We run reception desks and visitor services in clinics, and we build and maintain our own equipment.
We need a wheeled reception robot in the figure of a nurse that drives up to visitors, answers by screen and voice, and offers them a tray.

1. We will build 50 a year.
2. It stands 1,150 to 1,450 mm tall and is at most 600 mm wide. It turns on the spot within a 700 mm circle.
3. It weighs at most 55 kg without load, so that two people can lift it into a van.
4. The tray carries 3 kg and holds a DL envelope (220 x 110 mm) flat, 550 to 700 mm above the floor. It comes off for washing.
5. It drives at 0.6 m/s. It climbs ramps of 1:12 and stands on them without power. It crosses square steps of 6 mm and 13 mm thresholds bevelled 1:2.
6. On a level floor it stops from full speed within 300 mm. Staff walking behind it can reach a latching stop button, which stops the drive even if one contact sticks.
7. It notices people, glass doors and stair edges before it reaches them, and contact at its foot.
8. The head turns 45 degrees to each side at 45 degrees a second. A camera sees the face of a standing visitor.
9. It takes our stock 10.4 inch touch display: case 232 x 186 x 26 mm, VESA 75 with M4 threads. The screen's centre is 700 to 900 mm high.
10. It runs five hours on a charge, on 24 V like our other equipment.
11. With a flat battery, one person can push it away.
12. Battery and electronics can be reached on site with hand tools. No screws show from the front.
13. It works indoors, on floors with dust and hair.

## Design

**What the brief means in forces**

I plan for 48 kg; adding up the pieces gives about 47.9 kg, or 50.9 kg (499 N) with the tray loaded. The loaded centre of mass is estimated 360 mm high and 16 mm ahead of the axle.

- Ramp of 1:12: 499 / 12 = 42 N along the slope.
- Speeding up at 0.8 m/s2: 50.9 x 0.8 = 41 N.
- A slap on the stop button: 100 N, taken by the spine.

**Decisions**

1. **Drive wheels in the middle, casters at the corners.** The tray's corner then sweeps the largest circle, 282 mm in radius. With the axle 150 mm further back, the same corner would sweep about 840 mm across, over the 700 mm limit. Four 50 mm casters stand at 122 mm to the side and 167 mm fore and aft, inside the base cover.

2. **The drive wheels are sprung.** At the foot of a 1:12 ramp, rigid middle wheels would hang 167 / 12 / 2 = 7 mm clear. Each wheel therefore sits on an arm hinged 144 mm inboard, and 4 degrees each way gives 10 mm of travel. A 26 N/mm spring, pressed 9.4 mm at 60 mm from the hinge, puts 26 x 9.4 x 60 / 144 = 102 N on the tyre. The unit's own weight brings this to about 120 N. At a grip of 0.6 the pair pulls 2 x 120 x 0.6 = 144 N. The spring stands beside one cheek of the arm and twists it, so the cheeks deepen from 24 to 44 mm. The bump stop loads the other cheek.

3. **Gear motors with holding brakes.** A 60 W motor gives 0.19 N m x 30 x 0.75 = 4.3 N m at the wheel, or 57 N at the 75 mm tyre radius. The pair's 115 N covers ramp, acceleration and about 10 N of rolling drag. Top speed is 100 rpm x 0.47 m = 0.78 m/s, limited to 0.6. Each brake holds 0.06 x 30 = 1.8 N m, 48 N for the pair, against 42 N on the ramp. A right-angle gearbox lays the motor fore and aft; an in-line one would not fit between the wheels. Two 6002 bearings carry each axle; on a level floor the outer one sees 120 x 47.7 / 21 = 273 N.

4. **Weight low, a light frame above.** Base plate and deck are 6.35 mm steel, joined by six 70 mm posts. The 6.2 kg battery lies on the deck. Above it, 19.05 mm steel tube carries two electronics shelves, the waist plate and a two-post spine. The slap puts 50 N x 301 mm = 15 N m into the foot of each post, 23 MPa at 0.64 cm3.

5. **Fixed arms carry the tray.** Nothing asks the arms to move, and joints would add play under the tray. A bent 15.9 x 1.5 mm steel tube runs inside each arm to the hand. With 30 N on one arm, 165 mm ahead of the tube, the stress is 4,950 / 223 = 22 MPa. The tray plate floats 1.5 mm in the hands until its screws are tight, which takes up errors between the arms.

6. **The servo turns the head but does not carry it.** A spindle in two 30 x 42 x 7 bearings takes the head's weight and knocks. An Oldham disc takes up misalignment. A head of about 1.6 kg needs roughly 0.15 N m to reach speed in 0.1 s; the servo gives 1 N m continuously. The controller stops at 45 degrees and a pin at 50. The head's cable runs through the hollow spindle.

7. **Different sensors for different dangers.** A laser scanner maps the room but can miss glass, so nine sonars back it up. Eight infrared sensors cover close range. Five more watch the floor. Each caster has one, on a bracket behind a window in the base cover's wall. From 108 mm up it looks 20 degrees down and meets the floor 108 / tan 20° = 297 mm ahead of itself, 335 mm ahead of the trailing caster's contact. A stop ahead may take 300 mm, which leaves 35 mm, or just under 0.06 s, for the sensor to answer. Looking straight down from the base plate, it would lead the caster by only 35 mm, and 0.2 s of delay at the 0.2 m/s to which reversing is held is already 40 mm. The fifth, under the hem, looks 30 degrees down between the front two; its lead of about 280 mm would be too short alone. A rubber edge round the base senses contact.

8. **Two stop channels.** One contact of the button opens the wheels' contactor and the servo's relay; the other opens the driver's safe torque off input. Either drops the brakes. A latching knob lifts both brakes by Bowden cable for pushing.

**Making 50 a year**

- Large shells: 3 mm ABS, vacuum formed. Moulds for injection suit far larger numbers, and laminating takes more handwork. Forming asks for draft, so skirt and torso split at the sides with 3 degrees there. Printed laps align the seams.
- Sculpted pieces (face, hair, collar, bezel, arms, hands, cap): printed in resin, sanded and painted. Their threaded inserts are bonded.
- Dome: smoked acrylic, formed over a polished plug.
- Plates and brackets: laser cut, folded where needed. Frames: sawn tube, welded and painted.
- Bearing housings, spindle, axles and posts: turned. Pivot block: milled.
- Bought: gear motors, wheels, casters, battery, driver, converter, computer, display, servo and sensors.

**Cables**

Sensor leads lie abreast on each side and end in two plugs, one for the sensors on the skirt's front and one for those on the base; the leads from the skirt's back share one more. Rubber bushes guard the metal holes. Leads to the rear covers hang in loops, so a cover comes 100 mm clear before its plugs are parted.

**Assembly**

1. Fit casters, floor sensors and pivot block to the base plate; pin on the finished drive units.
2. Add posts, deck and welded frame, then lower the base cover over it.
3. Slide in the shelves. Fit skirt front, belt and spine.
4. Fit servo, neck, display and torso front.
5. Fit right arm, tray plate, left arm and tray, then the torso's back.
6. Fit head, camera, dome and cap.
7. Slide in the battery from behind; close its bar, the skirt's back and the hatch.

For service, the skirt's back comes off by four screws and the battery's bar by two. The torso's back comes off by four.

**Check against the brief**

1. 50 a year: met by processes that need only simple tooling.
2. Size: met; 1,300 mm tall, 499 mm wide, 564 mm turning circle.
3. Mass: met by estimate at about 48 kg; to be weighed. For the lift, the frame still needs handholds.
4. Tray: met; 3 kg, a 272 x 114 mm well, rim 608 mm high, off by two screws. The envelope's long edges just touch the rounding at the well's floor. It is no handrail; leaning on it is outside its rating. Visitors will lean all the same, and with the load on the tray's front edge, 230 mm ahead of the tube, one arm yields at 235 x 223 / 230 = 228 N: both arms and hands must be sized for a leaning person.
5. Speed and climbing: met by calculation. Standing on the ramp without power: 48 N against 42 N, a thin margin, to be tested. Steps and thresholds: to be tested. A 6 mm step needs about 141 N of the 144 N of grip, for which the motors must go above their rated 115 N for a moment, and the foot edge clears a 13 mm sill by 1 mm. Both are too close: the front casters must carry less or have larger wheels, and the foot edge must sit higher.
6. Stopping: 0.6² / (2 x 0.94) = 0.19 m, which leaves just under 0.2 s for the brakes to drop: met by calculation on the level, to be confirmed. Down a 1:12 ramp the brakes alone need over a metre. They must double to 0.12 N m: if they take 0.2 s to drop, it rolls 0.14 m and reaches 0.76 m/s, then 96 N stops it in 0.76² / (2 x 1.07) = 0.27 m and holds it with room to spare. The latching button is on the back, 862 mm up, within reach from behind, and stops the drive through two channels; the neck has only one.
7. Sensing: fitted, but a tyre can still reach a stair edge unseen. The floor is watched 335 mm ahead of each caster, against 300 mm for a stop. The tyres, though, run up to 190 - 122 = 68 mm outside these sensors' lines, which meet the floor 187 + 297 = 484 mm ahead of the axle: an edge that lies within 8 degrees of the robot's course meets a tyre first. The four sensors must turn 15 degrees outward. They then watch 122 + 297 x sin 15° = 199 mm to the side, still 187 + 297 x cos 15° - 149 = 325 mm ahead of the casters. That leaves 25 mm, or 0.04 s: the sensor must be that fast, or the stop shorter. The rubber edge feels contact at the foot, but in the middle the strip stands 54 mm ahead of it and meets a leg or wall first, so it needs a contact switch. Coverage is to be tested, above all on shiny floors, which send little light back at 20 degrees.
8. Head: turn and speed met; the camera's view through the smoked dome is to be tested. Its axis, 25 degrees up, is 1.6 m high at 0.9 m from the lens.
9. Display: met; centre at 788 mm.
10. Running time: 25.6 V x 25 Ah x 0.8 / 95 W = 5.4 h with a fifth of the battery's capacity lost, but not yet shown. One of 20 Ah would be 1.2 kg lighter, but fall short once a tenth was lost. The 5.4 h are only 8% over on an estimated 95 W, which must be measured. The present brakes draw 2 x 0.3 A x 24 V = 14 W; if the stronger ones draw twice that, 109 W leaves 4.7 h, and their holding current must be cut or the battery grow.
11. Pushing: to be tested. The knob lifts both brakes, but the wheels then turn the gearboxes backwards, and that drag must be measured. If the whole push, with about 10 N of rolling drag, exceeds the 36 N that lifts the rear casters at the button's height, a lower handle is needed.
12. Access: met. On the outside no screws show from the front; whether the smoked dome hides those inside the head is to be tested.
13. Dust and hair: the bearings of drive wheels and neck are sealed. The casters still need hair guards and the fan's inlet a filter; then to be tested in use.

The main weak spot is a forward push high on the back. At the button's height, (499 x 0.133 - 240 x 0.149) / 0.862 = 36 N starts to lift the rear casters, and about 60 N would tip the robot. A firm slap on the stop button exceeds both for a moment, so this needs a test before release. The front casters must move forward: 100 N takes at least 100 x 0.862 / 499 = 0.173 m from the centre of mass to their contact, not 0.133. Their place must be worked out with the springs, the stronger brakes and a visitor leaning on the tray; the base plate and cover grow, within the 700 mm turning circle, and take the front floor sensors with them. Until they move, the stronger brakes must stay out: 96 x 0.360 = 35 N m would lift the rear casters, which takes only 36 x 0.862 = 31 N m.

The model that follows still lacks these changes: the front casters' new place, the stronger brakes, floor sensors turned outward, arms and hands sized for a leaning person, a higher foot edge, the strip's contact switch, handholds, hair guards and an inlet filter. All of them hold up its release.

design.py (build123d, millimetres) builds the pieces and their assembly, and ends with product, the parts list, where each made piece names the folder of its shop programs. Its other words: bodies: what moves as one, the first standing still; joins: how the copies of a body hold; joints: a tree, each at 0 in the pose drawn; stops: copies that meet at the end of a range; rolls: how it runs on the floor; springs: their two ends; cables: drawn only; order: each copy with the way it comes from, and how far; show: about six seconds of the product at work; along: threaded on before the wire is fixed; carries: the load of its use; yearly: how many are made in a year; spec: the ratings, loads, sizes and flows of such a product; drives: what moves each axis; tools: tool points with their payload. Part 1 of 4:

FILE: design.py
"""Nurse-styled reception robot: two sprung drive wheels, four casters, a turning head, a chest screen and a fixed tray."""

import functools
import math
from bisect import bisect
from itertools import accumulate

from build123d import *


# ---- Skin. The front is -Y. Rows are (height, half width, half depth, fullness: 2 is an ellipse).
WALL = 3
BOND = 0.2  # adhesive line
SEAM = 0.3  # each half shell ends this far from the middle plane
LEAN = math.tan(math.radians(3))  # draft at the side seams
SKIRT = [(110, 252, 220, 2.95), (190, 244, 213, 2.65), (250, 235, 206, 2.48), (410, 210, 181, 2.25), (530, 187, 152, 2.2),
         (556, 178, 142, 2.2), (570, 161, 126, 2.3), (577, 137, 106, 2.5), (588, 108, 82, 2.5)]
HEM_Z, HIP_Z = 138, 577
TORSO = [(590, 131, 100, 2.6), (630, 147, 116, 3.1), (685, 166, 130, 3.9), (750, 177, 136, 4.4), (840, 181, 138, 4.5), (900, 180, 135, 4.2),
         (940, 170, 110, 3.3), (956, 150, 84, 2.7), (965, 118, 67, 2.3), (970, 78, 59, 2.1), (975, 59, 56, 2), (990, 50, 50, 2)]
TORSO_Z, NECK_Z = 604, 975
BACK_Y = 126  # flat of the torso's back
TOES = [(0, -191), (22, -195), (62, -211), (115, -221), (172, -199), (214, -148), (233, -75), (236, 0), (233, 75), (214, 148), (172, 199), (115, 220), (0, 219)]
INSTEP = [(0, -180), (22, -183), (62, -195), (110, -200), (162, -179), (204, -138), (226, -72), (229, 0), (226, 72), (204, 138), (162, 179), (110, 199), (0, 204)]
TOE_Z, INSTEP_R = 18, 9
COVER_OPENING = (392, 260, 80)
EDGE_Z, EDGE_TOP, EDGE_PROUD = 14, 26, 5  # rubber safety edge round the base cover's rim

# Laps behind the side seams, between these heights. They are bonded to the front and the back half in turn, and each holds the other half's edge
SKIRT_LAPS, TORSO_LAPS = [(162, 288), (290, 416), (418, 544)], [(620, 740), (742, 866), (904, 967)]
LAP_W, LAP_T, LAP_LEAD_IN = 36, 3, (4, 1.2)

# Centre strip: rows of (height, half width, y of the section's centre, y of its crest).
STRIP = [(110, 70, -210, -251), (190, 64, -203, -247), (250, 59, -198, -241), (335, 53, -187, -226), (438, 44, -167, -202), (500, 39, -152, -186), (550, 35, -135, -168), (575, 32, -118, -146)]
STRIP_END_Z, STRIP_END_SLOPE = 128, 14
SLOT_Z, SLOT_H, SLOT_W = 312, 46, 96
WINDOW_Z = 270  # the scanner's foot passes the skirt behind the strip
STRIP_WINDOW_W, STRIP_WINDOWS = 52, [(166, 282), (402, 516)]  # the clip rings of the strip's sensors come off through these
SCOOP_R, SCOOP_END_Z = 40, 378  # flute under the upper sonar

# Round sensors: (x, height) on the skirt, heights on the strip.
SONAR_D, SONAR_RIM, SONAR_L = 38, 41, 16
EYE_D, EYE_RIM, EYE_L = 17, 20, 18
RIM_T, RING_W, RING_T, SENSOR_PLAY = 1.2, 4, 3, 0.5
SONARS = [(142, 249), (227, 249)]
REAR_SONARS = [(110, 190), (0, 190), (-110, 190)]  # their beams cover the lane behind
EYES = [(150, 190), (238, 190), (104, 500)]
STRIP_SONARS, STRIP_EYES = [244, 438], [184, 500]
SONAR_SINK, EYE_SINK = 5, 1.5

# Floor sensors: one for each caster, which looks 335 mm ahead of its contact through a window in the base cover, and one under the hem between the front two
FLOOR_EYE_D, FLOOR_EYE_RIM, FLOOR_EYE_L, FLOOR_EYE_AT, FLOOR_EYE_DIP, FLOOR_WINDOW = 12, 15, 16, (122, 187, 108), 20, 18
FLOOR_STAND_T, FLOOR_STAND_R, FLOOR_STAND_W, FLOOR_STAND_UP, FLOOR_STAND_FOOT, FLOOR_STAND_PITCH = 1.9, 2, 28, 11, (161, 152), 16  # foot: its screws and its end
LOOKOUT_AT, LOOKOUT_DIP, LOOKOUT_W, LOOKOUT_FOOT, LOOKOUT_PEG, LOOKOUT_LEAD = (0, -203, 131), 30, 24, (-212, -197), (6, -204), (10, -185)

# Service panel on the skirt's back
PANEL_AT, PANEL_TILT = (0, 193, 372), 11
PANEL_W, PANEL_H, PANEL_R, PANEL_DEEP, PANEL_DRAFT, PANEL_EDGE = 220, 290, 32, 45, 15, 8
HATCH_W, HATCH_H, HATCH_R, HATCH_UP, HATCH_LAP = 196, 206, 14, 28, 20
HATCH_PITCH = (176, 150)
NUT_STRIP = (16, 170, 4.76)
FAN, FAN_T, FAN_PITCH, FAN_UP = 60, 15, 50, 50
VENT_W, VENT_PITCH, FAN_VENT_L, INLET_VENT_L, INLET_DOWN = 4, 8, 40, 110, 55
SWITCH_AT, SWITCH_D, SOCKET_AT, SOCKET_D = (-45, -108), 20, (45, -108), 16
RELEASE_AT, RELEASE_D, RELEASE_L, RELEASE_KNOB = (0, -108), 20, 36, (30, 14)  # frees both brakes by hand
SKIRT_BOLTS = [(190, 154.5), (40, 540)]  # the skirt's back comes off by two pairs of screws, into hem rib and hip block

# Belt, bezel, collar
BELT_W, BELT_D, BELT_N, BELT_LIP, BELT_GAP = 135, 104, 2.6, 8, 0.6
SCREEN_W, SCREEN_H, SCREEN_Y, SCREEN_Z = 220, 169, -110, 788  # 10.4 inch 4:3 panel with its black border
BEZEL_TOP, BEZEL_SIDE, BEZEL_BOTTOM = 890, 138, 666
BEZEL_CORNERS, BEZEL_R, BEZEL_PROUD, BEZEL_RIM, BEZEL_GAP = [(132, 883), (127, 686)], 10, 1.5, 4, 0.5
LAMP_Z, LAMP_D, LAMP_LENS = 900, 6, (18, 8)
COLLAR_TOP, COLLAR_R, COLLAR_FLARE, COLLAR_LOW, COLLAR_BORE = 985, 64, 84, 950, 66
MIC_Z, MIC_D, MIC_L, MIC_HOLE, MIC_PITCH = 974, 9, 4, 2, 5
COLLAR_NOTCH = [(-10, 956), (0, 965), (10, 956)]

# Head
HEAD_Z, HEAD_R, BAND_R, BAND_TOP = 1110, 130, 134, 1122
FRINGE = [(0, 1113), (25, 1100), (60, 1090), (100, 1085), (140, 1084)]
HAIR_Y = -18  # where the face ends and the hair begins
CHIN_Z, NECK_RING_R, NECK_GAP = 994, 60, 1.5
LID = [(50, 1066), (70, 1076), (90, 1067)]
SMILE = [(-21, 1018), (0, 1012), (21, 1018)]
LID_W, SMILE_W, SMILE_DEEP = 5, 4, 2
DOME_SEAT, DOME_Z, DOME_R, DOME_T = 1117, 1113, 129.8, 2
DOME_LUG, DOME_LUG_AT, DOME_LUG_ANGLES, DOME_SCREW_R = (20, 30), (118, 1103), (-60, 0, 60), 132  # behind
CAP_TOP, CAP_CORNER, CAP_ROOT = 1300, (137, 1255), (94, 1190)
CAP_Y, CAP_LEAN, CAP_T, CAP_BOW, CAP_BORDER, CAP_SUNK, CAP_R = -15, 25, 18, 900, 11, 2, 4
CAP_SCREW_TILT, CAP_SCREW_LEAN = 20, 8

# Arms: stations of (x, y, z, half width, half depth), from the shoulder to the wrist.
ARM = [(186, -15, 922, 4, 16), (190, -15, 912, 10, 29), (196, -15, 895, 14.5, 39), (201, -15, 850, 19, 45), (204, -15, 790, 22, 44),
       (203, -24, 738, 24, 39), (195, -58, 692, 27, 34), (182, -108, 650, 28, 31), (171, -155, 610, 28, 28)]
ARM_N, ARM_ELBOW, ARM_ELBOW_SPAN = 2.1, 0.54, 0.14  # fullness; place and spread of the bend, as shares of the length
HAND, HAND_R, THUMB, THUMB_R = (167, -168, 599), 32, (146, -181, 625), 12
SHOULDER_Z, ELBOW_Z, ARM_X = 885, 728, 203  # tube inside the arm
ARM_TUBE, ARM_TUBE_WALL, ARM_BEND, ARM_ROOT, ARM_SHORT = 15.875, 1.5, 32, 146, 10
ARM_LUG_L, ARM_HOLE, ARM_BOLTS, SADDLE_T, SADDLE_Z, SADDLE_BACK = 62, 24, (96, 128), 10, 805, 70
TRAY_W, TRAY_D, TRAY_H, TRAY_Y, TRAY_Z = 288, 130, 22, -183, 586
TRAY_R, TRAY_RIM, TRAY_WELL, TRAY_WELL_R, TRAY_EDGE, TRAY_COVE = 14, 8, 9, 8, 3, 2.286
TRAY_STEP, TRAY_STEP_H = 1.5, 10
TRAY_PLATE, TRAY_PLATE_T, EAR_W, EAR_X, EAR_SCREW = (220, 70, 12), 4.76, 22, 172, 160
TRAY_SCREW_X, TRAY_FLOAT, EAR_SEAT_T, EAR_WASHER = 95, 1.5, 5, (4.3, 12, 1.6)  # tray and plate float in the hands until the screws are tight

# ---- Fits
PLAY = 0.3  # a side, where a folded piece meets another
FIT = 0.02  # slip of a shaft in a hub; press of a key or a dowel
BEARING_PRESS = 0.01  # k5 shaft and K7 housing; shoulders and circlips take the thrust
BUSH_PRESS, GROMMET_PRESS = 0.04, 0.4

# ---- Chassis
PLATE_T = 6.35
CASTER_X, CASTER_Y, CASTER_H = 122, 167, 64  # as far out as they can swivel inside the base cover
CASTER_D, CASTER_W, CASTER_TRAIL, CASTER_PLATE, CASTER_PITCH, CASTER_T = 50, 20, 18, 60, 46, 2.5
BASE_W, BASE_D, BASE_R, SPINE_W, BAY_D, BASE_NOTCH = 304, 394, 16, 90, 180, (100, 128)
POST_D, POST_L, POST_PITCH, POST_Y = 15.875, 70, 130, 105
SPACER_THREAD, BLOCK_THREAD, AXLE_THREAD, GEARBOX_THREAD, UNIT_THREAD, DOWEL_SUNK = 14, 12, 13, 13, 8, 6
COUNTERSINK = {5: 11.2, 6: 13.44}  # ISO 10642
DECK_Z = CASTER_H + PLATE_T + POST_L
DECK_TOP = DECK_Z + PLATE_T
DECK_W, DECK_D, DECK_R, WHEEL_NOTCH, DECK_WINDOW = 430, 330, 110, (136, 116), (110, 90, 15)
MOTOR_LEAD, MOTOR_LEAD_D = (130, 76), 20
HEM_SCREWS = [(-178, -118), (0, -150), (178, -118)]
RIB_T, RIB_OPENING = 8, (400, 268, 84)
BATTERY, BATTERY_Y, BATTERY_PLAY, BATTERY_SOCKET = (180, 140, 145), 34, 1, 125
MAT, MAT_Y, MAT_T = (150, 116, 6), 28, 12  # so thick that the battery slides out over the rear foot bar and hem rib
STOP_T, STOP_W, STOP_FOOT, STOP_H, STOP_HOLE, STOP_X, STOP_R = 1.9, 30, 19, 40, 12, 50, 2
STRAP_T, STRAP_W, STRAP_FOOT, STRAP_HOLE, STRAP_Y, STRAP_R = 2, 19.05, 20, 12, 40, 3
BATTERY_BAR, BATTERY_BAR_AT, PAD = (236, 20, 6), 64, (160, 20, 8)  # the bar's place up the rear uprights squeezes the pad by a quarter
RIVET_NUT, RIVET_NUT_L, RIVET_NUT_FLANGE = 7, 8, (10, 1)

# ---- Drive units: the right one, and the same turned half round on the left
WHEEL_D, WHEEL_W, WHEEL_X, TREAD_T, HUB_L = 150, 40, 170, 12, 30  # the short hub lets the wheel off inside the base cover
HUB_X = WHEEL_X - WHEEL_W / 2
AXLE_Z = WHEEL_D / 2
PIVOT_X, PIVOT_Z, PIN_D, SWING_RANGE = 26, 50, 10, 4
BLOCK_W, BLOCK_L, BLOCK_H, BLOCK_PITCH, BLOCK_DOWELS = 80, 82, 25, (18, 60), (0, 30)
BUSH_D, BUSH_L, BUSH_FLANGE, BUSH_FLANGE_T = 12, 12, 18, 1
SWING_T, SWING_R, CHEEK_H, WEB_X, WEB_W, WEB_TOP = 4.76, 5, 24, 112, 62, 112
FOLD_H, CHEEK_TAPER, WEB_ROOT_R, TAB_ROOT_R = 44, 44, 6, 2.5
CHEEK_Y = BLOCK_L / 2 + BUSH_FLANGE_T + PLAY
SPRING_AT, TAB_W, TAB_Z, TAB_END, TAB_HOLE = (86, -71), 34, 70, -87, 16
SPRING_D, SPRING_WIRE, SPRING_COILS, SPRING_FREE = 23, 3.5, 8, 71  # 26 N/mm; 120 N on each tyre
GUIDE_SEAT, GUIDE_SEAT_T, GUIDE_D, GUIDE_BODY, GUIDE_STEM = 24, 4, 14, 54, 10
SPRING_L = DECK_Z - GUIDE_SEAT_T - TAB_Z - SWING_T
BUFFER_D, BUFFER_T, BUFFER_TOP, BUMP_STOP, BUMP_AT = 20, 4, 65.1, (20, 3), (79, 24)  # the bump stop loads the cheek that the spring does not
GUIDE_L = DECK_Z - BUFFER_TOP + BUFFER_T
GEARBOX_W, GEARBOX_SIDE, MOTOR_D, MOTOR_UP, MOTOR_END, QUILL_D, GEARBOX_PILOT = 58, 72, 57, 30, 135, 25, (40, 3)
BRAKE_LEVER, BRAKE_CABLE_Y = (32, 12, 8), 89
BOWDEN_D, BOWDEN_R, BOWDEN_BOW = 4, 40, {"right": 315, "left": 345}  # conduit, its least bend radius, and the height of each bow's corner
FLANGE_PCD, HOUSING_FLANGE, HOUSING_FLANGE_T, HOUSING_D, HOUSING_L, SPIGOT_D, SPIGOT_L = 56, 69, 6, 42, 31, 39.96, 7
HOUSING_X = WEB_X + SWING_T
WHEEL_BEARING = (15, 32, 9)  # 6002-2RS C3
HOUSING_LAND, INNER_BEARING_AT, WHEEL_RACE = 28, 1, 20.4
RACE_SPACER_PLAY, RACE_SPACER_STEP, LAND_PLAY = 0.1, 2, 0.5
AXLE_IN, AXLE_DRIVE_D, AXLE_COLLAR = 66, 14, 18.5
KEY_W, KEY_L, KEY_SUNK, KEY_X = 5, 25, 3, (88, HUB_X + HUB_L / 2)  # DIN 6885 A 5 x 5 x 25
AXLE_CLIP, PIN_CLIP = (14.3, 19.6, 1), (8, 16, 1)  # DIN 471 15 and DIN 6799 8: groove, outside, thickness
PIN_GROOVE = CHEEK_Y + SWING_T + PLAY
PIN_L = 2 * (PIN_GROOVE + 4)

# ---- Frames
TUBE, TUBE_R, FRAME_WALL, BAR_T = 19.05, 3, 2, 4.76  # 3/4 inch tube, 3/16 inch plate
FOOT_L, FOOT_W, UPRIGHT_X, UPRIGHT_TILT, WAIST_Z = 282, 28, 106, 5, 550
UPRIGHT_Z = DECK_TOP + BAR_T
WAIST_TOP = WAIST_Z + PLATE_T
WAIST_PLATE, WAIST_HOLE, WAIST_PCD, BELT_SCREWS = (280, 200, 50), 56, 104, (90, 156)
WAIST_WINDOW, WAIST_WINDOW_X = (46, 90, 12), 99
HIP_BLOCK_W, HIP_BLOCK_Y, HIP_BLOCK_T, HIP_APRON, LUG_D = 120, 68, 8, (124, 530), 14
SPINE_FOOT, SPINE_X, SPINE_Y, NECK_PLATE_Z = (140, 128, 30), 45, -16, 946
SPINE_Z = WAIST_TOP + BAR_T
SHOULDER_BAR, SHOULDER_END = (280, 32, 4), 168
ARM_Y = SPINE_Y - TUBE / 2 + ARM_TUBE / 2
NECK_PLATE, NECK_PLATE_HOLE, MIC_LEAD, MIC_LEAD_D = (124, 112, 20), 50, (-24, -42), 12
NECK_PLATE_TOP = NECK_PLATE_Z + BAR_T
SHELF_T, SHELF_R, SHELF_D, SHELF_H, SHELF_BOLT, SHELF_Z = 1.9, 2, 250, 26, 17, (320, 440)
SHELF_W = 2 * (UPRIGHT_X - PLAY) - TUBE
PILLAR_D, PILLAR_Z = 12.7, (700, 862)
PILLAR_L = BACK_Y - WALL - SPINE_Y - TUBE / 2
DISPLAY, DISPLAY_EARS, VESA = (232, 186, 26), (248, 130), 75  # VESA MIS-D 75
DISPLAY_BACK, DISPLAY_EAR_T, MOUNT_WINDOW = SCREEN_Y + DISPLAY[2], 2, 44
MOUNT_T, MOUNT_R, MOUNT_Z, MOUNT_FLANGE, MOUNT_LEG, MOUNT_BOLTS = 2.28, 2.5, (633, 930), 20, (715, 815), (730, 800)
TAB_SCREW_Z, TAB_SCREW_PITCH, TAB_BLOCK = (645, 918), 40, (64, 20)
STOP_BUTTON_Z, STOP_BUTTON_HOLE = PILLAR_Z[1], 22.5  # between two pillars, which take the blow; IEC 60947-5-1 panel hole, 22.3 +0.4
SPEAKER_AT, SPEAKER_D, SPEAKER_EARS, SPEAKER_EAR_T, GRILLE_D, GRILLE_PITCH = (92, 775), 50, 62, 3, 4, 9

# ---- Electrics; units are (x, y, length, width, height, screw pitch along x, along y)
DRIVER = (0, 72, 140, 80, 32, 120, 60)
CONVERTER = (42, -32, 74, 74, 32, 60, 60)
CONTACTOR = (-52, -32, 44, 60, 52, 0, 44)
COMPUTER = (0, -64, 150, 105, 42, 100, 75)
SOCKET, SOCKET_IN, SHELF_SLOT = (12, 12, 10), 10, (140, 16)
BOARD, BOARD_R, BOARD_Y, BOARD_PITCH, BOARD_HOLE, BOARD_LIFT = (150, 100, 1.6), 3, 62, (140, 90), 3.2, 10
# Plugs on the control board, from its centre. No two are of the same series and number of pins.
PLUGS = {"supply": (-52, -22), "contactor": (-30, -34), "driver": (-13, -34), "computer": (8, -34), "converter": (27, -34), "rails": (46, -34),
         "stop": (-44, 40), "servo": (-20, 40), "fan": (14, 40), "lamp": (26, 40), "skirt back": (48, 40),
         "right skirt": (67, -10), "left skirt": (-67, -2), "front floor": (67, 24), "rear floor": (-67, 28)}
LEAD_D, LEAD_PITCH, LOOM_LEADS, LOOM_Y, LOOM_CLIP = 2.5, 3, 11, 14.5, (41, 14, 6.5)  # the sensors' leads lie abreast on each side
SCANNER_Y, SCANNER_Z, SCANNER_SIDE, SCANNER_H, SCANNER_PITCH, SCANNER_BAND = -186, 283, 50, 70, 40, (52, 58)
PERCH_T, PERCH_R, PERCH_W, PERCH_DROP_Y, PERCH_BACK, PERCH_FRONT, PERCH_BOLTS = 1.9, 2, 88, -134, -100, -213, (50, -112)
HOOD_Y, HOOD_BACK_W, HOOD_SCREWS, LEAD_HOLE, PERCH_HOLE = -156, 64, (36, -166), 12, 16

# ---- Neck
NECK_BEARING, NECK_CLIP = (30, 42, 7), (28.6, 37, 1.5)  # 6806-2RS C3, DIN 471 30
NECK_RACE, SERVO_EAR_T, MAST_SLOT = 35, 2.5, (36, 90)
HOLDER_FLANGE, HOLDER_FLANGE_T, HOLDER_D, HOLDER_L, HOLDER_LAND, HOLDER_PCD, LOWER_BEARING_AT = 76, 5, 58, 28, 38.5, 66, 2
HOLDER_SPIGOT_D, HOLDER_SPIGOT_L = NECK_PLATE_HOLE - 0.25, 3
SPINDLE_Z, SPINDLE_NOSE, SPINDLE_BORE, SPINDLE_SHOULDER, SPINDLE_FLANGE, SPINDLE_FLANGE_T, SPINDLE_TOP = 922, 26, 16, 33, 58, 7, 988
JOURNAL_Z, SPINDLE_FLOOR, NOTCH_R, NOTCH_FILLET = 948, 933, 20, 2.5
WAIST_ANGLES, HOLDER_ANGLES, SPINDLE_ANGLES = (30, 150, 270), (30, 150, 270), (0, 180, 270)
SPINDLE_WINDOW, SPINDLE_WINDOW_Z, SPINDLE_PCD = 12, 939, 46
HORN, HORN_Z, TONGUE_W, TONGUE_H = (6, 24, 4), 914, 6, 4  # the servo's bar and the spindle's tongue lie crosswise in an Oldham disc
OLDHAM_D, OLDHAM_T, OLDHAM_SLOT, OLDHAM_DEEP = 25, 12, 6.1, 4.5
NECK_RANGE, NECK_STOP, STOP_PIN_D, STOP_PIN_L, STOP_PIN_R, STOP_PIN_SUNK = 45, 50, 4, 16, 25, 10
SERVO, SERVO_TOP, SERVO_OFF, SERVO_EAR_Z, SERVO_PITCH = (20, 40, 38), 910, 10, 900, (10, 48)  # standard-size servo
CRADLE_T, CRADLE_R, CRADLE_BOLTS, CRADLE_Y, CRADLE_END = 3.04, 4, (828, 846), (-24, 43), -18
HEAD_PLATE_D, HEAD_PLATE_T, HEAD_PLATE_HOLE, HEAD_SCREWS, HEAD_FLOOR_HOLE = 104, 4.76, 18, 60, 62
HEAD_FLOOR = SPINDLE_TOP + HEAD_PLATE_T
MAST_T, MAST_R, MAST_W, MAST_Y, MAST_KNEE_Z, MAST_TOP_W, MAST_SHOULDER_Z = 1.9, 2, 72, 16, 1130, 44, 1115
CAMERA, CAMERA_PITCH, CAMERA_UP, CAMERA_TILT = (44, 44, 60), 30, 30, 25  # it looks up at the face of a visitor who stands at the tray

CLEAR = {3: 3.4, 4: 4.5, 5: 5.5, 6: 6.6}  # clearance holes
CLINCH = {4: (5.4, 7.9), 5: (6.4, 8.7)}  # hole and body of self-clinching nuts
INSERT = {3: 4, 4: 5, 5: 6}  # holes for threaded inserts in ABS
BONDED_INSERT = INSERT[3] + 0.1  # resin doesn't melt, so its inserts are bonded
STANDOFF_D, DOWEL_D, DOWEL_HOLE = 4.2, 4, 4.1
LEAD_IN = 0.5
LOW = (Align.CENTER, Align.CENTER, Align.MIN)
HIGH = (Align.CENTER, Align.CENTER, Align.MAX)
BIG = 1000


# ---- Geometry of the skin


def fair(rows):
    """A function of 0..1 that runs smoothly through the rows and never overshoots them."""
    steps = [math.dist(a[:3], b[:3]) for a, b in zip(rows, rows[1:])]
    run = [0, *accumulate(steps)]
    rates = [[(v - u) / h for u, v in zip(a, b)] for a, b, h in zip(rows, rows[1:], steps)]
    slopes = [rates[0], *([2 * p * q / (p + q) if p * q > 0 else 0 for p, q in zip(a, b)] for a, b in zip(rates, rates[1:])), rates[-1]]

    def row(s):
        k = min(max(bisect(run, s * run[-1]) - 1, 0), len(steps) - 1)
        t, h = (s * run[-1] - run[k]) / steps[k], steps[k]
        return [(1 + 2 * t) * (1 - t) ** 2 * a + t * (1 - t) ** 2 * h * p + t * t * (3 - 2 * t) * b + t * t * (t - 1) * h * q
                for a, b, p, q in zip(rows[k], rows[k + 1], slopes[k], slopes[k + 1])]

    return row


def solve(rising, value, low=0.0, high=1.0):
    """Where a rising function takes this value."""
    for _ in range(22):
        middle = (low + high) / 2
        low, high = (middle, high) if rising(middle) < value else (low, middle)
    return (low + high) / 2


class Skin:
    """The front half of a body given by rows; s runs up it, and t round it from +X over the front to -X."""

    def __init__(self, rows):
        self.row = functools.cache(fair(rows))

    def outside(self, s, t):
        z, a, b, n = self.row(s)
        r = (abs(math.cos(t)) ** n + max(math.sin(t), 0) ** n) ** (-1 / n)
        y = b * r * math.sin(t)
        return (a * r - LEAN * y) * math.cos(t), -y, z

    def normal(self, s, t):
        u = [p - q for p, q in zip(self.outside(s + 0.002, t), self.outside(s - 0.002, t))]
        v = [p - q for p, q in zip(self.outside(s, t + 0.01), self.outside(s, t - 0.01))]
        n = u[1] * v[2] - u[2] * v[1], u[2] * v[0] - u[0] * v[2], u[0] * v[1] - u[1] * v[0]
        return [c / math.hypot(*n) for c in n]

    def under(self, s, t, depth):
        return [p - depth * n for p, n in zip(self.outside(s, t), self.normal(s, t))]

    def level(self, z):
        return solve(lambda s: self.row(s)[0], z)

    def heights(self, low, high, count):
        s0, s1 = self.level(low), self.level(high)
        return [low, *(self.row(s0 + (s1 - s0) * k / count)[0] for k in range(1, count)), high]

    def contour(self, z, depth, end_y):
        """Points of the level line at z, depth under the outside, from end_y on one side to end_y on the other."""
        past = math.atan(end_y / self.row(self.level(z))[2])
        turns = [-past + (math.pi / 2 + past) * k / 12 for k in range(13)]
        right = [self.under(solve(lambda s: self.under(s, t, depth)[2], z), t, depth)[:2] for t in turns]
        right[0][1] = end_y
        return [(x, y, z) for x, y in right] + [(-x, y, z) for x, y in right[-2::-1]]

    def curve(self, z, depth, end_y):
        return Edge.make_spline(self.contour(z, depth, end_y), parameters=list(range(25)))

    def core(self, depth, low, high, count=8, end_y=10):
        """All that lies deeper than depth under the outside, between two heights."""
        curves = [self.curve(z, depth, end_y) for z in self.heights(low, high, count)]
        return Solid.make_loft([Wire([c, Edge.make_line(c @ 1, c @ 0)]) for c in curves])

    def shell(self, low, high, count):
        """The wall, lofted through its level sections."""
        pairs = [(self.curve(z, 0, -SEAM), self.curve(z, WALL, -SEAM)) for z in self.heights(low, high, count)]
        return Solid.make_loft([Wire([o, Edge.make_line(o @ 1, i @ 1), i.reversed(), Edge.make_line(i @ 0, o @ 0)]) for o, i in pairs])

    def beside_seam(self, s, y, depth):
        """The point depth under the outside and y from the side seam, in the plane that lies square to the seam at s."""
        origin, way = Vector(*self.outside(s, 0)), Vector(*self.outside(s + 0.002, 0)) - Vector(*self.outside(s - 0.002, 0))
        at = lambda u: Vector(*self.under(u, solve(lambda t: -self.under(u, t, depth)[1], abs(y), 0, 0.8), depth))
        point = at(solve(lambda u: (at(u) - origin).dot(way), 0, s - 0.05, s + 0.05))
        point -= way * (point - origin).dot(way) / way.dot(way)
        return Vector(point.X, y, point.Z)

    def spot(self, x, z):
        """The place on the outside at x and z, with Z pointing out."""
        s = self.level(z)
        t = solve(lambda t: -self.outside(s, t)[0], -x, 0, math.pi)
        return facing(self.outside(s, t), self.normal(s, t))

    def rise(self, x, z, radius):
        """How far the outside comes up under a flat rim of this radius."""
        back = self.spot(x, z).inverse()
        seen = [(back * self.spot(x + radius * i / 6, z + radius * j / 6)).position for i in range(-6, 7) for j in range(-6, 7) if abs(x) + radius * i / 6 * math.copysign(1, x) < self.row(self.level(z + radius))[1]]
        return max(p.Z for p in seen if math.hypot(p.X, p.Y) <= radius + 1)

    def sag(self, x, z, radius):
        """How far the inside curves away behind a flat ring of this radius."""
        back, s = self.spot(x, z).inverse(), self.level(z)
        t = solve(lambda t: -self.outside(s, t)[0], -x, 0, math.pi)
        seen = lambda turn: (back * Pos(*self.under(s, t + turn, WALL))).position
        return max(-seen(way * solve(lambda a: math.hypot(seen(way * a).X, seen(way * a).Y), radius, 0, 0.3)).Z for way in (1, -1))


SKIRT_SKIN, TORSO_SKIN = Skin(SKIRT), Skin(TORSO)
HALF_TURN = Rot(0, 0, 180)
BOTH = [Location(), HALF_TURN]


def facing(point, way):
    """A place whose Z points this way, with X level."""
    way = Vector(*way).normalized()
    across = Vector(0, 0, 1).cross(way)
    return Plane(origin=tuple(point), x_dir=across if across.length > 1e-6 else (1, 0, 0), z_dir=way).location


UP, DOWN, RIGHT, LEFT, BACK, FRONT = (0, 0, 1), (0, 0, -1), (1, 0, 0), (-1, 0, 0), (0, 1, 0), (0, -1, 0)


def grid(across, along, x=0, y=0):
    """The corners of a hole pattern about x, y."""
    return sorted({(x + i * across / 2, y + j * along / 2) for i in (-1, 1) for j in (-1, 1)})


def ring(diameter, angles):
    return [(diameter / 2 * math.cos(math.radians(a)), diameter / 2 * math.sin(math.radians(a))) for a in angles]


def paired(spots):
    return [(side * x, z) for x, z in spots for side in (1, -1)]


def outline(points, plane=Plane.XY):
    """A face inside straight lines through the points."""
    return plane * Face(Wire.make_polygon([(*p, 0) for p in points]))


def oval(a, b, plane, fullness=2, count=16):
    """An oval face with half axes a and b."""
    turns = [2 * math.pi * k / count for k in range(count)]
    reach = lambda t: (abs(math.cos(t)) ** fullness + abs(math.sin(t)) ** fullness) ** (-1 / fullness)
    points = [plane.from_local_coords((a * reach(t) * math.cos(t), b * reach(t) * math.sin(t))) for t in turns]
    return Face(Wire([Edge.make_spline(points, periodic=True, parameters=list(range(count + 1)))]))


def half_section(points):
    """The section of a turned piece, from (diameter, z) points."""
    return outline([(d / 2, z) for d, z in points], Plane.XZ)


def bent(points, thickness, radius, plane):
    """The section of a bent sheet whose middle runs through the points."""
    with BuildSketch() as section:
        with BuildLine():
            FilletPolyline(*points, radius=radius + thickness / 2)
        trace(line_width=thickness)
    return plane * section.face()


def bore(place, diameter, depth, start=0.0):
    """A round cutter that goes into the work along the place's -Z."""
    return Solid.make_cylinder(diameter / 2, depth + start, Plane((0, 0, -depth))).moved(place)


def drilled(place, diameter, depth):
    """A blind hole that ends in the drill's point."""
    point = diameter / 2 * math.tan(math.radians(31))
    return Solid.revolve(half_section([(0, 0), (diameter, 0), (diameter, -depth), (0, -depth - point)]), 360, Axis.Z).moved(place)


PITCH = {3: 0.5, 4: 0.7, 5: 0.8, 6: 1}
TAP_DRILL = {3: 2.5, 4: 3.3, 5: 4.2, 6: 5}


def tapped(place, size, depth):
    """A blind thread, and the core hole that runs on under it."""
    return bore(place, size, depth).fuse(drilled(place, TAP_DRILL[size], depth + 3 * PITCH[size]))


def seam_lap(skin, low, high, count=6):
    """A strip that lies behind both edges of the right side seam, with a lead-in along each of its own."""
    edge, (ramp, drop), face = LAP_W / 2, LAP_LEAD_IN, WALL + BOND / 2
    half = [(edge / 2, face), (edge - ramp, face), (edge, face + drop), (edge, face + LAP_T)]
    corners = [(0, face), *half, (0, face + LAP_T), *[(-y, depth) for y, depth in half[::-1]]]
    levels = [skin.level(z) for z in skin.heights(low, high, count)]
    rails = [Edge.make_spline([skin.beside_seam(s, y, depth) for s in levels], parameters=list(range(count + 1))) for y, depth in corners]
    sides = [Face.make_surface_from_curves(a, b) for a, b in zip(rails, rails[1:] + rails[:1])]
    with BuildPart() as lap:
        add(Solid(Shell([*sides, *(Face(Wire.make_polygon([rail @ end for rail in rails])) for end in (0, 1))])))
    return lap.part


def slab(low, high):
    return Solid.make_box(BIG, BIG, high - low, Plane((-BIG / 2, -BIG / 2, low)))


def sphere(radius, centre):
    return Solid.make_sphere(radius, Plane(centre), angle1=-90)


# ---- Base cover, skirt and strip

COVER_TOP = DECK_TOP + WALL
HEM_HOLES = HEM_SCREWS + [(-x, -y) for x, y in HEM_SCREWS]


def footprint(z, inset):
    """The base cover's two-toed outline at height z, set in by this much."""
    share = (z - TOE_Z) / (COVER_TOP - TOE_Z)
    right = [(x0 + (x1 - x0) * share, y0 + (y1 - y0) * share, z) for (x0, y0), (x1, y1) in zip(TOES, INSTEP)]
    points = right[::-1] + [(-x, y, z) for x, y, z in right[1:-1]]
    line = Edge.make_spline(points, periodic=True)
    shares = [k / 48 for k in range(48)]
    return Wire([Edge.make_spline([line @ u + (line % u).cross(Vector(UP)) * inset for u in shares], periodic=True, parameters=list(range(49)))])


def boot(depth, low=TOE_Z):
    """The base cover's side, rounded edge and top, depth under its outside, and the outline that they stand on."""
    radius, turns = INSTEP_R - depth, [math.pi * k / 8 for k in range(5)]
    edge = [footprint(COVER_TOP - INSTEP_R + radius * math.sin(t), INSTEP_R - radius * math.cos(t)) for t in turns]
    sole = footprint(low, depth)
    return [*Shell.make_loft([sole, edge[0]], ruled=True).faces(), *Shell.make_loft(edge).faces(), Face(edge[-1])], sole


def make_base_cover():
    (outside, sole), (inside, opening) = boot(0), boot(WALL)
    with BuildPart() as cover:
        add(Solid(Shell([*outside, *inside, Face(sole, [opening])])))
        with BuildSketch(Plane.XY.offset(DECK_TOP - 1)):
            RectangleRounded(*COVER_OPENING)
            with Locations(*HEM_HOLES):
                Circle(CLEAR[5] / 2)
        extrude(amount=WALL + 2, mode=Mode.SUBTRACT)
        add([bore(p, FLOOR_WINDOW, 0, 40) for p in FLOOR_EYE_PLACES[:4]], mode=Mode.SUBTRACT)
    return cover.part


def make_safety_edge():
    """It lies round the base cover's rim and under it."""
    section = [(EDGE_Z, WALL), (EDGE_Z, 2 - EDGE_PROUD), (EDGE_Z + 2, -EDGE_PROUD), (EDGE_TOP - 3, -EDGE_PROUD), (EDGE_TOP, -2), (EDGE_TOP, -BOND / 2),
               (TOE_Z - BOND / 2, -BOND / 2), (TOE_Z - BOND / 2, WALL)]
    rings = [footprint(z, inset) for z, inset in section]
    with BuildPart() as edge:
        add(Solid(Shell([face for pair in zip(rings, rings[1:] + rings[:1]) for face in Shell.make_loft(pair, ruled=True).faces()])))
    return edge.part


@functools.cache
def skirt_half():
    return SKIRT_SKIN.shell(HEM_Z, HIP_Z, 36)


SONAR_SPOTS = [SKIRT_SKIN.spot(*p) for p in paired(SONARS)]
REAR_SPOTS = [SKIRT_SKIN.spot(*p) for p in REAR_SONARS]
EYE_SPOTS = [SKIRT_SKIN.spot(*p) for p in paired(EYES)]
SKIRT_SCREWS = [SKIRT_SKIN.spot(*p) for p in paired(SKIRT_BOLTS)]
SKIRT_INSERTS = [p * Pos(0, 0, -WALL - BOND / 2) for p in SKIRT_SCREWS]


def scanner_window():
    """Seen from the front: the slot, and the room for the scanner's bracket under it."""
    with BuildSketch(Plane.XZ) as window:
        with Locations((0, (WINDOW_Z + SLOT_Z + SLOT_H) / 2)):
            RectangleRounded(SLOT_W, SLOT_Z + SLOT_H - WINDOW_Z, 5)
    return window.sketch.face()


def strip_window(low, high):
    with BuildSketch(Plane.XZ) as window:
        with Locations((0, (low + high) / 2)):
            RectangleRounded(STRIP_WINDOW_W, high - low, 8)
    return window.sketch.face()


def make_skirt_front():
    """The skirt is formed in two halves that meet at the sides"""
    windows = [scanner_window(), *(strip_window(*span) for span in STRIP_WINDOWS)]
    holes = [bore(p, SONAR_D + SENSOR_PLAY, 10, 5) for p in SONAR_SPOTS] + [bore(p, EYE_D + SENSOR_PLAY, 10, 5) for p in EYE_SPOTS]
    with BuildPart() as skirt:
        add(skirt_half())
        for window in windows:
            extrude(window, amount=BIG, dir=FRONT, mode=Mode.SUBTRACT)
        add(holes, mode=Mode.SUBTRACT)
    return skirt.part


def make_hem_lap():
    return seam_lap(SKIRT_SKIN, *SKIRT_LAPS[0])


def make_knee_lap():
    return seam_lap(SKIRT_SKIN, *SKIRT_LAPS[1])


def make_hip_lap():
    return seam_lap(SKIRT_SKIN, *SKIRT_LAPS[2], 12)


# The back shells are drawn facing -Y like the front ones, and turned half round in the assembly.
PANEL = facing((0, -PANEL_AT[1], PANEL_AT[2]), (0, -math.cos(math.radians(PANEL_TILT)), math.sin(math.radians(PANEL_TILT))))
HATCH_SCREWS, FAN_SCREWS = grid(*HATCH_PITCH, 0, HATCH_UP), grid(FAN_PITCH, FAN_PITCH, 0, FAN_UP)


def plateau(depth, deep):
    """The raised service panel, depth under its outside."""
    slope = math.tan(math.radians(PANEL_DRAFT))
    inset = depth * (math.hypot(1, slope) - slope)
    with BuildPart() as body:
        for z, grow in ((-depth, -inset), (-deep, (deep - depth) * slope - inset)):
            with BuildSketch(Plane.XY.offset(z)):
                RectangleRounded(PANEL_W + 2 * grow, PANEL_H + 2 * grow, PANEL_R + grow)
        loft(ruled=True)
        fillet(faces().sort_by(Axis.Z)[-1].edges(), PANEL_EDGE - depth)
    return body.part.moved(PANEL)


def hatch_opening():
    with BuildSketch(Plane(PANEL)) as opening:
        with Locations((0, HATCH_UP)):
            RectangleRounded(HATCH_W - 2 * HATCH_LAP, HATCH_H - 2 * HATCH_LAP, HATCH_R)
    return opening.sketch.face()


PANEL_HOLES = [(p, CLEAR[4]) for p in HATCH_SCREWS] + [(p, d + SENSOR_PLAY) for p, d in ((SWITCH_AT, SWITCH_D), (SOCKET_AT, SOCKET_D), (RELEASE_AT, RELEASE_D))]


def make_skirt_back():
    """Back of the skirt with its service panel"""
    room, opening = plateau(WALL, PANEL_DEEP + 5), hatch_opening()
    panel = plateau(0, PANEL_DEEP) - SKIRT_SKIN.core(WALL / 2, HEM_Z, WAIST_Z + 10, 16)
    holes = [bore(p, SONAR_D + SENSOR_PLAY, 10, 5) for p in REAR_SPOTS] + [bore(PANEL * Pos(*p), d, 5, 1) for p, d in PANEL_HOLES]
    holes += [bore(p, CLEAR[3], 5, 1) for p in SKIRT_SCREWS]
    with BuildPart() as skirt:
        add(skirt_half())
        add(panel)
        add(room, mode=Mode.SUBTRACT)
        extrude(opening, amount=WALL + 1, both=True, mode=Mode.SUBTRACT)
        add(holes, mode=Mode.SUBTRACT)
    return skirt.part


def make_hatch():
    """Hatch with the fan's outlet above and the inlet below"""
    with BuildPart() as hatch:
        with BuildSketch():
            RectangleRounded(HATCH_W, HATCH_H, HATCH_R)
            with Locations(*grid(*HATCH_PITCH), *FAN_SCREWS):
                Circle(CLEAR[4] / 2, mode=Mode.SUBTRACT)
            for up, length, count in ((FAN_UP, FAN_VENT_L, 6), (-INLET_DOWN, INLET_VENT_L, 5)):
                with Locations((0, up)), GridLocations(0, VENT_PITCH, 1, count):
                    SlotOverall(length, VENT_W, mode=Mode.SUBTRACT)
        extrude(amount=WALL)
    return hatch.part


def make_nut_strip():
    """Bonded behind the hatch's edge"""
    with BuildPart() as strip:
        with BuildSketch():
            RectangleRounded(*NUT_STRIP[:2], 3)
            with Locations(*grid(0, HATCH_PITCH[1])):
                Circle(4 / 2, mode=Mode.SUBTRACT)
        extrude(amount=NUT_STRIP[2])
    return strip.part


def make_hem_rib():
    """Clamps the base cover to the deck. The front one is bonded into the hem; the skirt's back is screwed to the other's edge"""
    edge = [p[:2] for p in SKIRT_SKIN.contour(COVER_TOP + RIB_T, WALL + BOND / 2, -1)]
    with BuildPart() as rib:
        with BuildSketch():
            with BuildLine():
                for k in range(0, len(edge) - 1, 2):
                    ThreePointArc(*edge[k:k + 3])
                Line(edge[-1], edge[0])
            make_face()
            RectangleRounded(*RIB_OPENING, mode=Mode.SUBTRACT)
            with Locations(*HEM_SCREWS):
                Circle(INSERT[5] / 2, mode=Mode.SUBTRACT)
            for diameter, y in (LOOKOUT_PEG, LOOKOUT_LEAD):
                with Locations((0, y)):
                    Circle(diameter / 2, mode=Mode.SUBTRACT)
        extrude(amount=RIB_T)
        add([drilled(Pos(0, 0, -COVER_TOP) * p, INSERT[3], 8) for p in SKIRT_INSERTS[:2]], mode=Mode.SUBTRACT)
    return rib.part


LOOKOUT = facing(LOOKOUT_AT, (0, -math.cos(math.radians(LOOKOUT_DIP)), -math.sin(math.radians(LOOKOUT_DIP))))


def make_lookout_holder():
    """Pegged and bonded under the front hem rib, behind the strip's end"""
    top, (front, back), (peg, peg_y) = COVER_TOP - BOND / 2, LOOKOUT_FOOT, LOOKOUT_PEG
    foot = outline([(front, top), (back, top), (back, top - WALL), (front, top - WALL)], Plane.YZ)
    with BuildPart() as holder:
        with BuildSketch(Plane(LOOKOUT)):
            Circle(LOOKOUT_W / 2 - 2)
            Rectangle(LOOKOUT_W - 4, (top - WALL - LOOKOUT_AT[2]) / math.cos(math.radians(LOOKOUT_DIP)), align=(Align.CENTER, Align.MIN))
            Circle((FLOOR_EYE_D + SENSOR_PLAY) / 2, mode=Mode.SUBTRACT)
        extrude(amount=-WALL)
        extrude(foot, amount=LOOKOUT_W / 2, both=True)
        with Locations((0, peg_y, top)):
            Cylinder(peg / 2 - BOND, RIB_T - 2, align=LOW)
        chamfer(edges().sort_by(Axis.Z)[-1], LEAD_IN)
    return holder.part


def make_hip_block():
    """Lies on the waist plate. The front one is bonded under the hip; the skirt's back is screwed to the other's apron"""
    inside = SKIRT_SKIN.core(WALL + BOND, HIP_APRON[1] - 2, HIP_Z - 5, 14)
    with BuildPart() as block:
        for y, low in ((HIP_BLOCK_Y, WAIST_TOP), HIP_APRON):
            with Locations((0, -y, low)):
                Box(HIP_BLOCK_W, BIG / 4, WAIST_TOP + HIP_BLOCK_T - low, align=(Align.CENTER, Align.MAX, Align.MIN))
        add(inside, mode=Mode.INTERSECT)
        add([bore(p, INSERT[3], 8, 1) for p in SKIRT_INSERTS[2:]], mode=Mode.SUBTRACT)
        with Locations(*[(x, y, WAIST_TOP + HIP_BLOCK_T) for x, y in grid(*BELT_SCREWS) if y < 0]):
            Hole(CLEAR[5] / 2)
    return block.part


STRIP_ROW = fair(STRIP)


def strip_at(z):
    return STRIP_ROW(solve(lambda s: STRIP_ROW(s)[0], z))


def strip_body(depth, low, high):
    """The strip's bulge between two heights, depth under its outside."""
    rows = [strip_at(low + (high - low) * k / 8) for k in range(9)]
    with BuildPart() as body:
        loft([oval(centre - crest - depth, half - depth, Plane((0, centre, round(z, 2)), x_dir=BACK, z_dir=UP)) for z, half, centre, crest in rows])
    return body.part


def strip_seat(z, sink):
    """The flat seat of a sensor in the strip's crest."""
    slope = (strip_at(z + 5)[3] - strip_at(z - 5)[3]) / 10
    return facing((0, strip_at(z)[3], z), (0, -1, slope)) * Pos(0, 0, -sink)


SONAR_SEATS = [strip_seat(z, SONAR_SINK) for z in STRIP_SONARS]
EYE_SEATS = [strip_seat(z, EYE_SINK) for z in STRIP_EYES]


def scoop(grow):
    """The flute that runs out under the upper sonar, as a cutter."""
    deepest, end = (SONAR_SEATS[1] * Pos(0, 0, LEAD_IN)).position, Vector(0, strip_at(SCOOP_END_Z)[3], SCOOP_END_Z)
    return bore(facing(deepest, deepest - end) * Pos(0, SCOOP_R), 2 * (SCOOP_R + grow), (deepest - end).length + 6)


def strip_part(low, high, room_low, room_high, index, flutes=()):
    """One length of the strip: hollow toward the skirt, with the seats of a sonar and a proximity sensor."""
    seats = ((SONAR_SEATS[index], SONAR_D, SONAR_RIM), (EYE_SEATS[index], EYE_D, EYE_RIM))
    room = strip_body(WALL, room_low, room_high).cut(*[bore(seat, rim + 2 * WALL, WALL, 10) for seat, _, rim in seats], *[flute(WALL) for flute in flutes])
    body, skirt = strip_body(0, low, high), SKIRT_SKIN.core(-BOND / 2, low - 1, min(high + 1, HIP_Z + 2), 16)
    with BuildPart() as strip:
        add(body)
        add(room, mode=Mode.SUBTRACT)
        add(skirt, mode=Mode.SUBTRACT)
        for seat, d, rim in seats:
            add(bore(seat, d + SENSOR_PLAY, WALL + 1), mode=Mode.SUBTRACT)
            add(bore(seat, rim + SENSOR_PLAY, 0, 12), mode=Mode.SUBTRACT)
            add(bore(seat * Pos(0, 0, -WALL), d + 2 * RING_W + 1, RING_T + 1), mode=Mode.SUBTRACT)
        for flute in flutes:
            add(flute(0), mode=Mode.SUBTRACT)
    return strip.part


def make_lower_strip():
    body = strip_part(STRIP_END_Z - 6, SLOT_Z, HEM_Z + 12, SLOT_Z - WALL, 0)
    end = Plane(facing((0, STRIP[0][3], STRIP_END_Z), (0, -math.sin(math.radians(STRIP_END_SLOPE)), math.cos(math.radians(STRIP_END_SLOPE)))))
    with BuildPart() as strip:
        add(body)
        split(bisect_by=end)
        with Locations((0, SCANNER_Y, SLOT_Z)):
            Box(SCANNER_SIDE + 4, SCANNER_SIDE + 4, 3 * WALL, mode=Mode.SUBTRACT)
    return strip.part


def make_upper_strip():
    return strip_part(SLOT_Z + SLOT_H, STRIP[-1][0], SLOT_Z + SLOT_H + WALL, WAIST_Z, 1, [scoop])


def make_scanner_hood():
    """The niche behind the slot."""
    inside = SKIRT_SKIN.core(WALL + 1, SCANNER_Z - 5, SLOT_Z + SLOT_H + 10)
    splay = lambda inset: [(HOOD_BACK_W / 2 - inset / 2, HOOD_Y - inset), (SLOT_W / 2 + WALL - inset, HOOD_Y - 16 - inset / 2), (SLOT_W / 2 + WALL - inset, HOOD_Y - 60 - inset)]
    plan = lambda inset: outline(splay(inset) + [(-x, y) for x, y in splay(inset)[::-1]], Plane.XY.offset(SCANNER_Z))
    feet = [(x, HOOD_SCREWS[1], SCANNER_Z) for x in (-HOOD_SCREWS[0], HOOD_SCREWS[0])]
    with BuildPart() as hood:
        extrude(plan(0), amount=SLOT_Z + SLOT_H + WALL - SCANNER_Z, dir=UP)
        extrude(plan(WALL), amount=SLOT_Z + SLOT_H - SCANNER_Z, dir=UP, mode=Mode.SUBTRACT)
        add(inside, mode=Mode.INTERSECT)
        with Locations(*feet):
            Cylinder(5, 12, align=LOW)
            Cylinder(BONDED_INSERT / 2, 8, align=LOW, mode=Mode.SUBTRACT)
        add(bore(facing((0, HOOD_Y, SCANNER_Z + LEAD_HOLE), BACK), LEAD_HOLE, WALL + 1, 1), mode=Mode.SUBTRACT)
    return hood.part


# ---- Belt, torso and collar


def make_belt():
    low, top, step = HIP_Z + BELT_GAP, TORSO_Z - BELT_GAP, WALL + 2
    floor = WAIST_TOP + HIP_BLOCK_T
    waist = lambda depth, z: oval(BELT_W - depth, BELT_D - depth, Plane.XY.offset(z), BELT_N, 24)
    with BuildPart() as belt:
        extrude(waist(0, low), amount=top - low, dir=UP)
        extrude(waist(step, top), amount=BELT_LIP, dir=UP)
        extrude(waist(WALL, low + WALL), amount=top - low - 2 * WALL, dir=UP, mode=Mode.SUBTRACT)
        extrude(waist(step + WALL, low + WALL), amount=BIG, dir=UP, mode=Mode.SUBTRACT)
        with BuildSketch(Plane.XY.offset(low)):
            RectangleRounded(2 * BELT_W - 50, 2 * HIP_BLOCK_Y + 2, 45)
        extrude(amount=WALL, mode=Mode.SUBTRACT)
        with Locations(*[(x, y, floor) for x, y in grid(*BELT_SCREWS)]):
            Cylinder(LUG_D / 2, low + WALL - floor, align=LOW)
            Cylinder(CLEAR[5] / 2, low + WALL - floor, align=LOW, mode=Mode.SUBTRACT)
    return belt.part


@functools.cache
def torso_half():
    return TORSO_SKIN.shell(TORSO_Z, NECK_Z, 40)


def barrel(grow, y=0):
    """The bezel's outline seen from the front, grown by this much."""
    (top_x, top_z), (low_x, low_z) = [(x + grow, z + math.copysign(grow, z - SCREEN_Z)) for x, z in BEZEL_CORNERS]
    with BuildSketch(Plane.XZ.offset(-y)) as shape:
        with BuildLine():
            ThreePointArc((-top_x, top_z), (0, BEZEL_TOP + grow), (top_x, top_z))
            ThreePointArc((-low_x, low_z), (0, BEZEL_BOTTOM - grow), (low_x, low_z))
            for side in (1, -1):
                ThreePointArc((side * top_x, top_z), (side * (BEZEL_SIDE + grow), SCREEN_Z), (side * low_x, low_z))
        make_face()
        fillet(vertices(), BEZEL_R + grow)
    return shape.sketch.face()


LAMP_SPOT = TORSO_SKIN.spot(0, LAMP_Z)
ARM_HOLES = [facing((side * SHOULDER_END, ARM_Y, SHOULDER_Z), (-side, 0, 0)) for side in (1, -1)]


def make_torso_front():
    window = barrel(BEZEL_GAP)
    with BuildPart() as torso:
        add(torso_half())
        extrude(window, amount=BIG, dir=FRONT, mode=Mode.SUBTRACT)
        add([bore(p, ARM_HOLE, 20) for p in ARM_HOLES] + [bore(LAMP_SPOT, LAMP_D + BOND, 6, 2)], mode=Mode.SUBTRACT)
    return torso.part


GRILLE = [(0, 0), *ring(2 * GRILLE_PITCH, range(0, 360, 60)), *ring(4 * GRILLE_PITCH, range(0, 360, 30))]
SPEAKER_SCREWS = [p for x, z in paired([SPEAKER_AT]) for p in grid(0, SPEAKER_EARS, x, z)]
BACK_SCREWS = [(side * SPINE_X, z) for z in PILLAR_Z for side in (1, -1)]
BACK_HOLES = ([((0, STOP_BUTTON_Z), STOP_BUTTON_HOLE)] + [(p, CLEAR[5]) for p in BACK_SCREWS] + [(p, CLEAR[3]) for p in SPEAKER_SCREWS]
              + [((x + u, z + v), GRILLE_D) for x, z in paired([SPEAKER_AT]) for u, v in GRILLE])


def flattened(body, depth):
    return body.split(Plane((0, depth - BACK_Y, 0), z_dir=BACK))


def make_torso_back():
    """Back of the torso, with a flat for the stop button and the speakers"""
    body, room = TORSO_SKIN.core(0, TORSO_Z, NECK_Z, 40, -SEAM), flattened(TORSO_SKIN.core(WALL, TORSO_Z - 2, NECK_Z + 2, 41), WALL)
    with BuildPart() as torso:
        add(flattened(body, 0))
        add(room, mode=Mode.SUBTRACT)
        add([bore(facing((x, -BACK_Y, z), FRONT), d, WALL + 1, 1) for (x, z), d in BACK_HOLES], mode=Mode.SUBTRACT)
    return torso.part


def make_waist_lap():
    return seam_lap(TORSO_SKIN, *TORSO_LAPS[0], 12)


def make_chest_lap():
    return seam_lap(TORSO_SKIN, *TORSO_LAPS[1])


def make_shoulder_lap():
    return seam_lap(TORSO_SKIN, *TORSO_LAPS[2], 16)

def torso_block(z):
    """A block bonded into the torso's front, with two M4 inserts"""
    width, height = TAB_BLOCK
    inside = TORSO_SKIN.core(WALL + BOND, z - height, z + height)
    with BuildPart() as block:
        with Locations((0, DISPLAY_BACK, z)):
            Box(width, BIG / 4, height, align=(Align.CENTER, Align.MAX, Align.CENTER))
        add(inside, mode=Mode.INTERSECT)
        add([bore(facing((x, DISPLAY_BACK, z), BACK), INSERT[4], 11) for x, _ in grid(TAB_SCREW_PITCH, 0)], mode=Mode.SUBTRACT)
    return block.part


def make_waist_block():
    return torso_block(TAB_SCREW_Z[0])


def make_chest_block():
    return torso_block(TAB_SCREW_Z[1])


BEZEL_SCREWS = grid(*DISPLAY_EARS, 0, SCREEN_Z)


def make_bezel():
    """A raised frame that follows the chest and slopes in to the screen."""
    chest = TORSO_SKIN.core(-BEZEL_PROUD, BEZEL_BOTTOM - 10, BEZEL_TOP + 10, 12)
    back, mouth = barrel(0, SCREEN_Y), barrel(-BEZEL_RIM, -max(row[2] for row in TORSO) - BEZEL_PROUD - 1)
    with BuildPart() as bezel:
        extrude(back, amount=50, dir=FRONT)
        add(chest, mode=Mode.INTERSECT)
        with BuildSketch(Plane.XZ.offset(-SCREEN_Y - 2)) as throat:
            with Locations((0, SCREEN_Z)):
                RectangleRounded(SCREEN_W, SCREEN_H, 2)
        extrude(amount=5, both=True, mode=Mode.SUBTRACT)
        loft([throat.sketch.face().moved(Pos(0, -4, 0)), mouth], ruled=True, mode=Mode.SUBTRACT)
        add([bore(facing((x, SCREEN_Y, z), BACK), BONDED_INSERT, 5.5) for x, z in BEZEL_SCREWS], mode=Mode.SUBTRACT)
    return bezel.part


COLLAR_SLOPE = (COLLAR_FLARE - COLLAR_R) / (COLLAR_TOP - COLLAR_LOW)
MIC_SEAT = facing((0, -COLLAR_R - COLLAR_SLOPE * (COLLAR_TOP - MIC_Z), MIC_Z), (0, -1, COLLAR_SLOPE)) * Pos(0, 0, -WALL)


def collar_half():
    """Each half is bonded to its half of the torso, so that the back comes off with the head in place."""
    shoulders = TORSO_SKIN.core(-BOND / 2, COLLAR_LOW - 5, NECK_Z + 2, 16, end_y=1)
    step = 2 * WALL * math.hypot(1, COLLAR_SLOPE)
    section = half_section([(COLLAR_BORE, COLLAR_TOP), (2 * COLLAR_R, COLLAR_TOP), (2 * COLLAR_FLARE, COLLAR_LOW), (2 * COLLAR_FLARE - step, COLLAR_LOW),
                            (2 * (COLLAR_R + WALL * COLLAR_SLOPE) - step, COLLAR_TOP - WALL), (COLLAR_BORE, COLLAR_TOP - WALL)])
    with BuildPart() as collar:
        revolve(section, Axis.Z)
        fillet(faces().sort_by(Axis.Z)[-1].outer_wire().edges(), 2)
        split(bisect_by=Plane.XZ.offset(SEAM))
        add(shoulders, mode=Mode.SUBTRACT)
    return collar.part


def make_collar_back():
    return collar_half()


def make_collar_front():
    half = collar_half()
    with BuildPart() as collar:
        add(half)
        extrude(outline(COLLAR_NOTCH, Plane.XZ), amount=BIG, dir=FRONT, mode=Mode.SUBTRACT)
        add(bore(MIC_SEAT, MIC_D + BOND, MIC_L), mode=Mode.SUBTRACT)
        add([bore(MIC_SEAT * Pos(x, 0), MIC_HOLE, 1, 2 * WALL) for x, _ in grid(MIC_PITCH, 0)], mode=Mode.SUBTRACT)
    return collar.part


# ---- Head

HEAD_HOLES = grid(HEAD_SCREWS, HEAD_SCREWS)
HEAD_CENTRE, DOME_CENTRE = (0, 0, HEAD_Z), (0, 0, DOME_Z)
FLOOR_TOP = HEAD_FLOOR + WALL
DOME_TURNS = [Rot(0, 0, a) for a in DOME_LUG_ANGLES]
DOME_SCREW, DOME_INSERT = (facing((0, r, HEAD_Z), BACK) for r in (DOME_SCREW_R, HEAD_R - WALL - BOND / 2))


def bowl(radius, top):
    """The lower half of the head, carried straight up to top."""
    with BuildPart() as body:
        with BuildSketch(Plane.XZ):
            with BuildLine():
                RadiusArc((0, HEAD_Z - radius), (radius, HEAD_Z), -radius)
                Polyline((radius, HEAD_Z), (radius, top), (0, top), (0, HEAD_Z - radius))
            make_face()
        revolve(axis=Axis.Z)
    return body.part


def make_hair():
    """Back of the head, the parted fringe and the neck ring in one."""
    behind = Solid.make_box(BIG, BIG, BIG, Plane((-BIG / 2, HAIR_Y, CHIN_Z)))
    back = (bowl(HEAD_R + 1, DOME_SEAT - BOND / 2) - bowl(HEAD_R - WALL, BAND_TOP)) & behind
    inside, edge_z = bowl(HEAD_R, BAND_TOP + 1), FRINGE[-1][1]
    with BuildPart() as hair:
        with Locations((0, 0, edge_z)):
            Cone(BAND_R - 2, BAND_R, BAND_TOP - edge_z, align=LOW)
        add(inside, mode=Mode.SUBTRACT)
        with BuildSketch(Plane.XZ):
            with BuildLine():
                Spline(*FRINGE)
                Spline(*[(-x, z) for x, z in FRINGE])
                Polyline(FRINGE[-1], (0, CHIN_Z), (-FRINGE[-1][0], edge_z))
            make_face()
        extrude(amount=BIG, dir=FRONT, mode=Mode.SUBTRACT)
        add(back)
        with Locations((0, 0, COLLAR_TOP + NECK_GAP)):
            Cylinder(NECK_RING_R, FLOOR_TOP - COLLAR_TOP - NECK_GAP, align=LOW)
            Cylinder(HEAD_PLATE_D / 2 + BOND, HEAD_FLOOR - COLLAR_TOP - NECK_GAP, align=LOW, mode=Mode.SUBTRACT)
        with Locations((0, 0, FLOOR_TOP)):
            Hole(HEAD_FLOOR_HOLE / 2)
            with Locations(*HEAD_HOLES):
                Hole(CLEAR[4] / 2)
        for turn in DOME_TURNS:
            add([bore(turn * DOME_SCREW, CLEAR[3], 2 * WALL), bore(turn * DOME_SCREW, 6.5, 0, WALL)], mode=Mode.SUBTRACT)
    return hair.part


def stroke(points, width):
    """A round-ended arc on the face, as a cutter from the front."""
    with BuildSketch(Plane.XZ) as arc:
        SlotArc(Edge.make_three_point_arc(*points), width)
    return Solid.extrude(arc.sketch.face(), Vector(FRONT) * BIG)
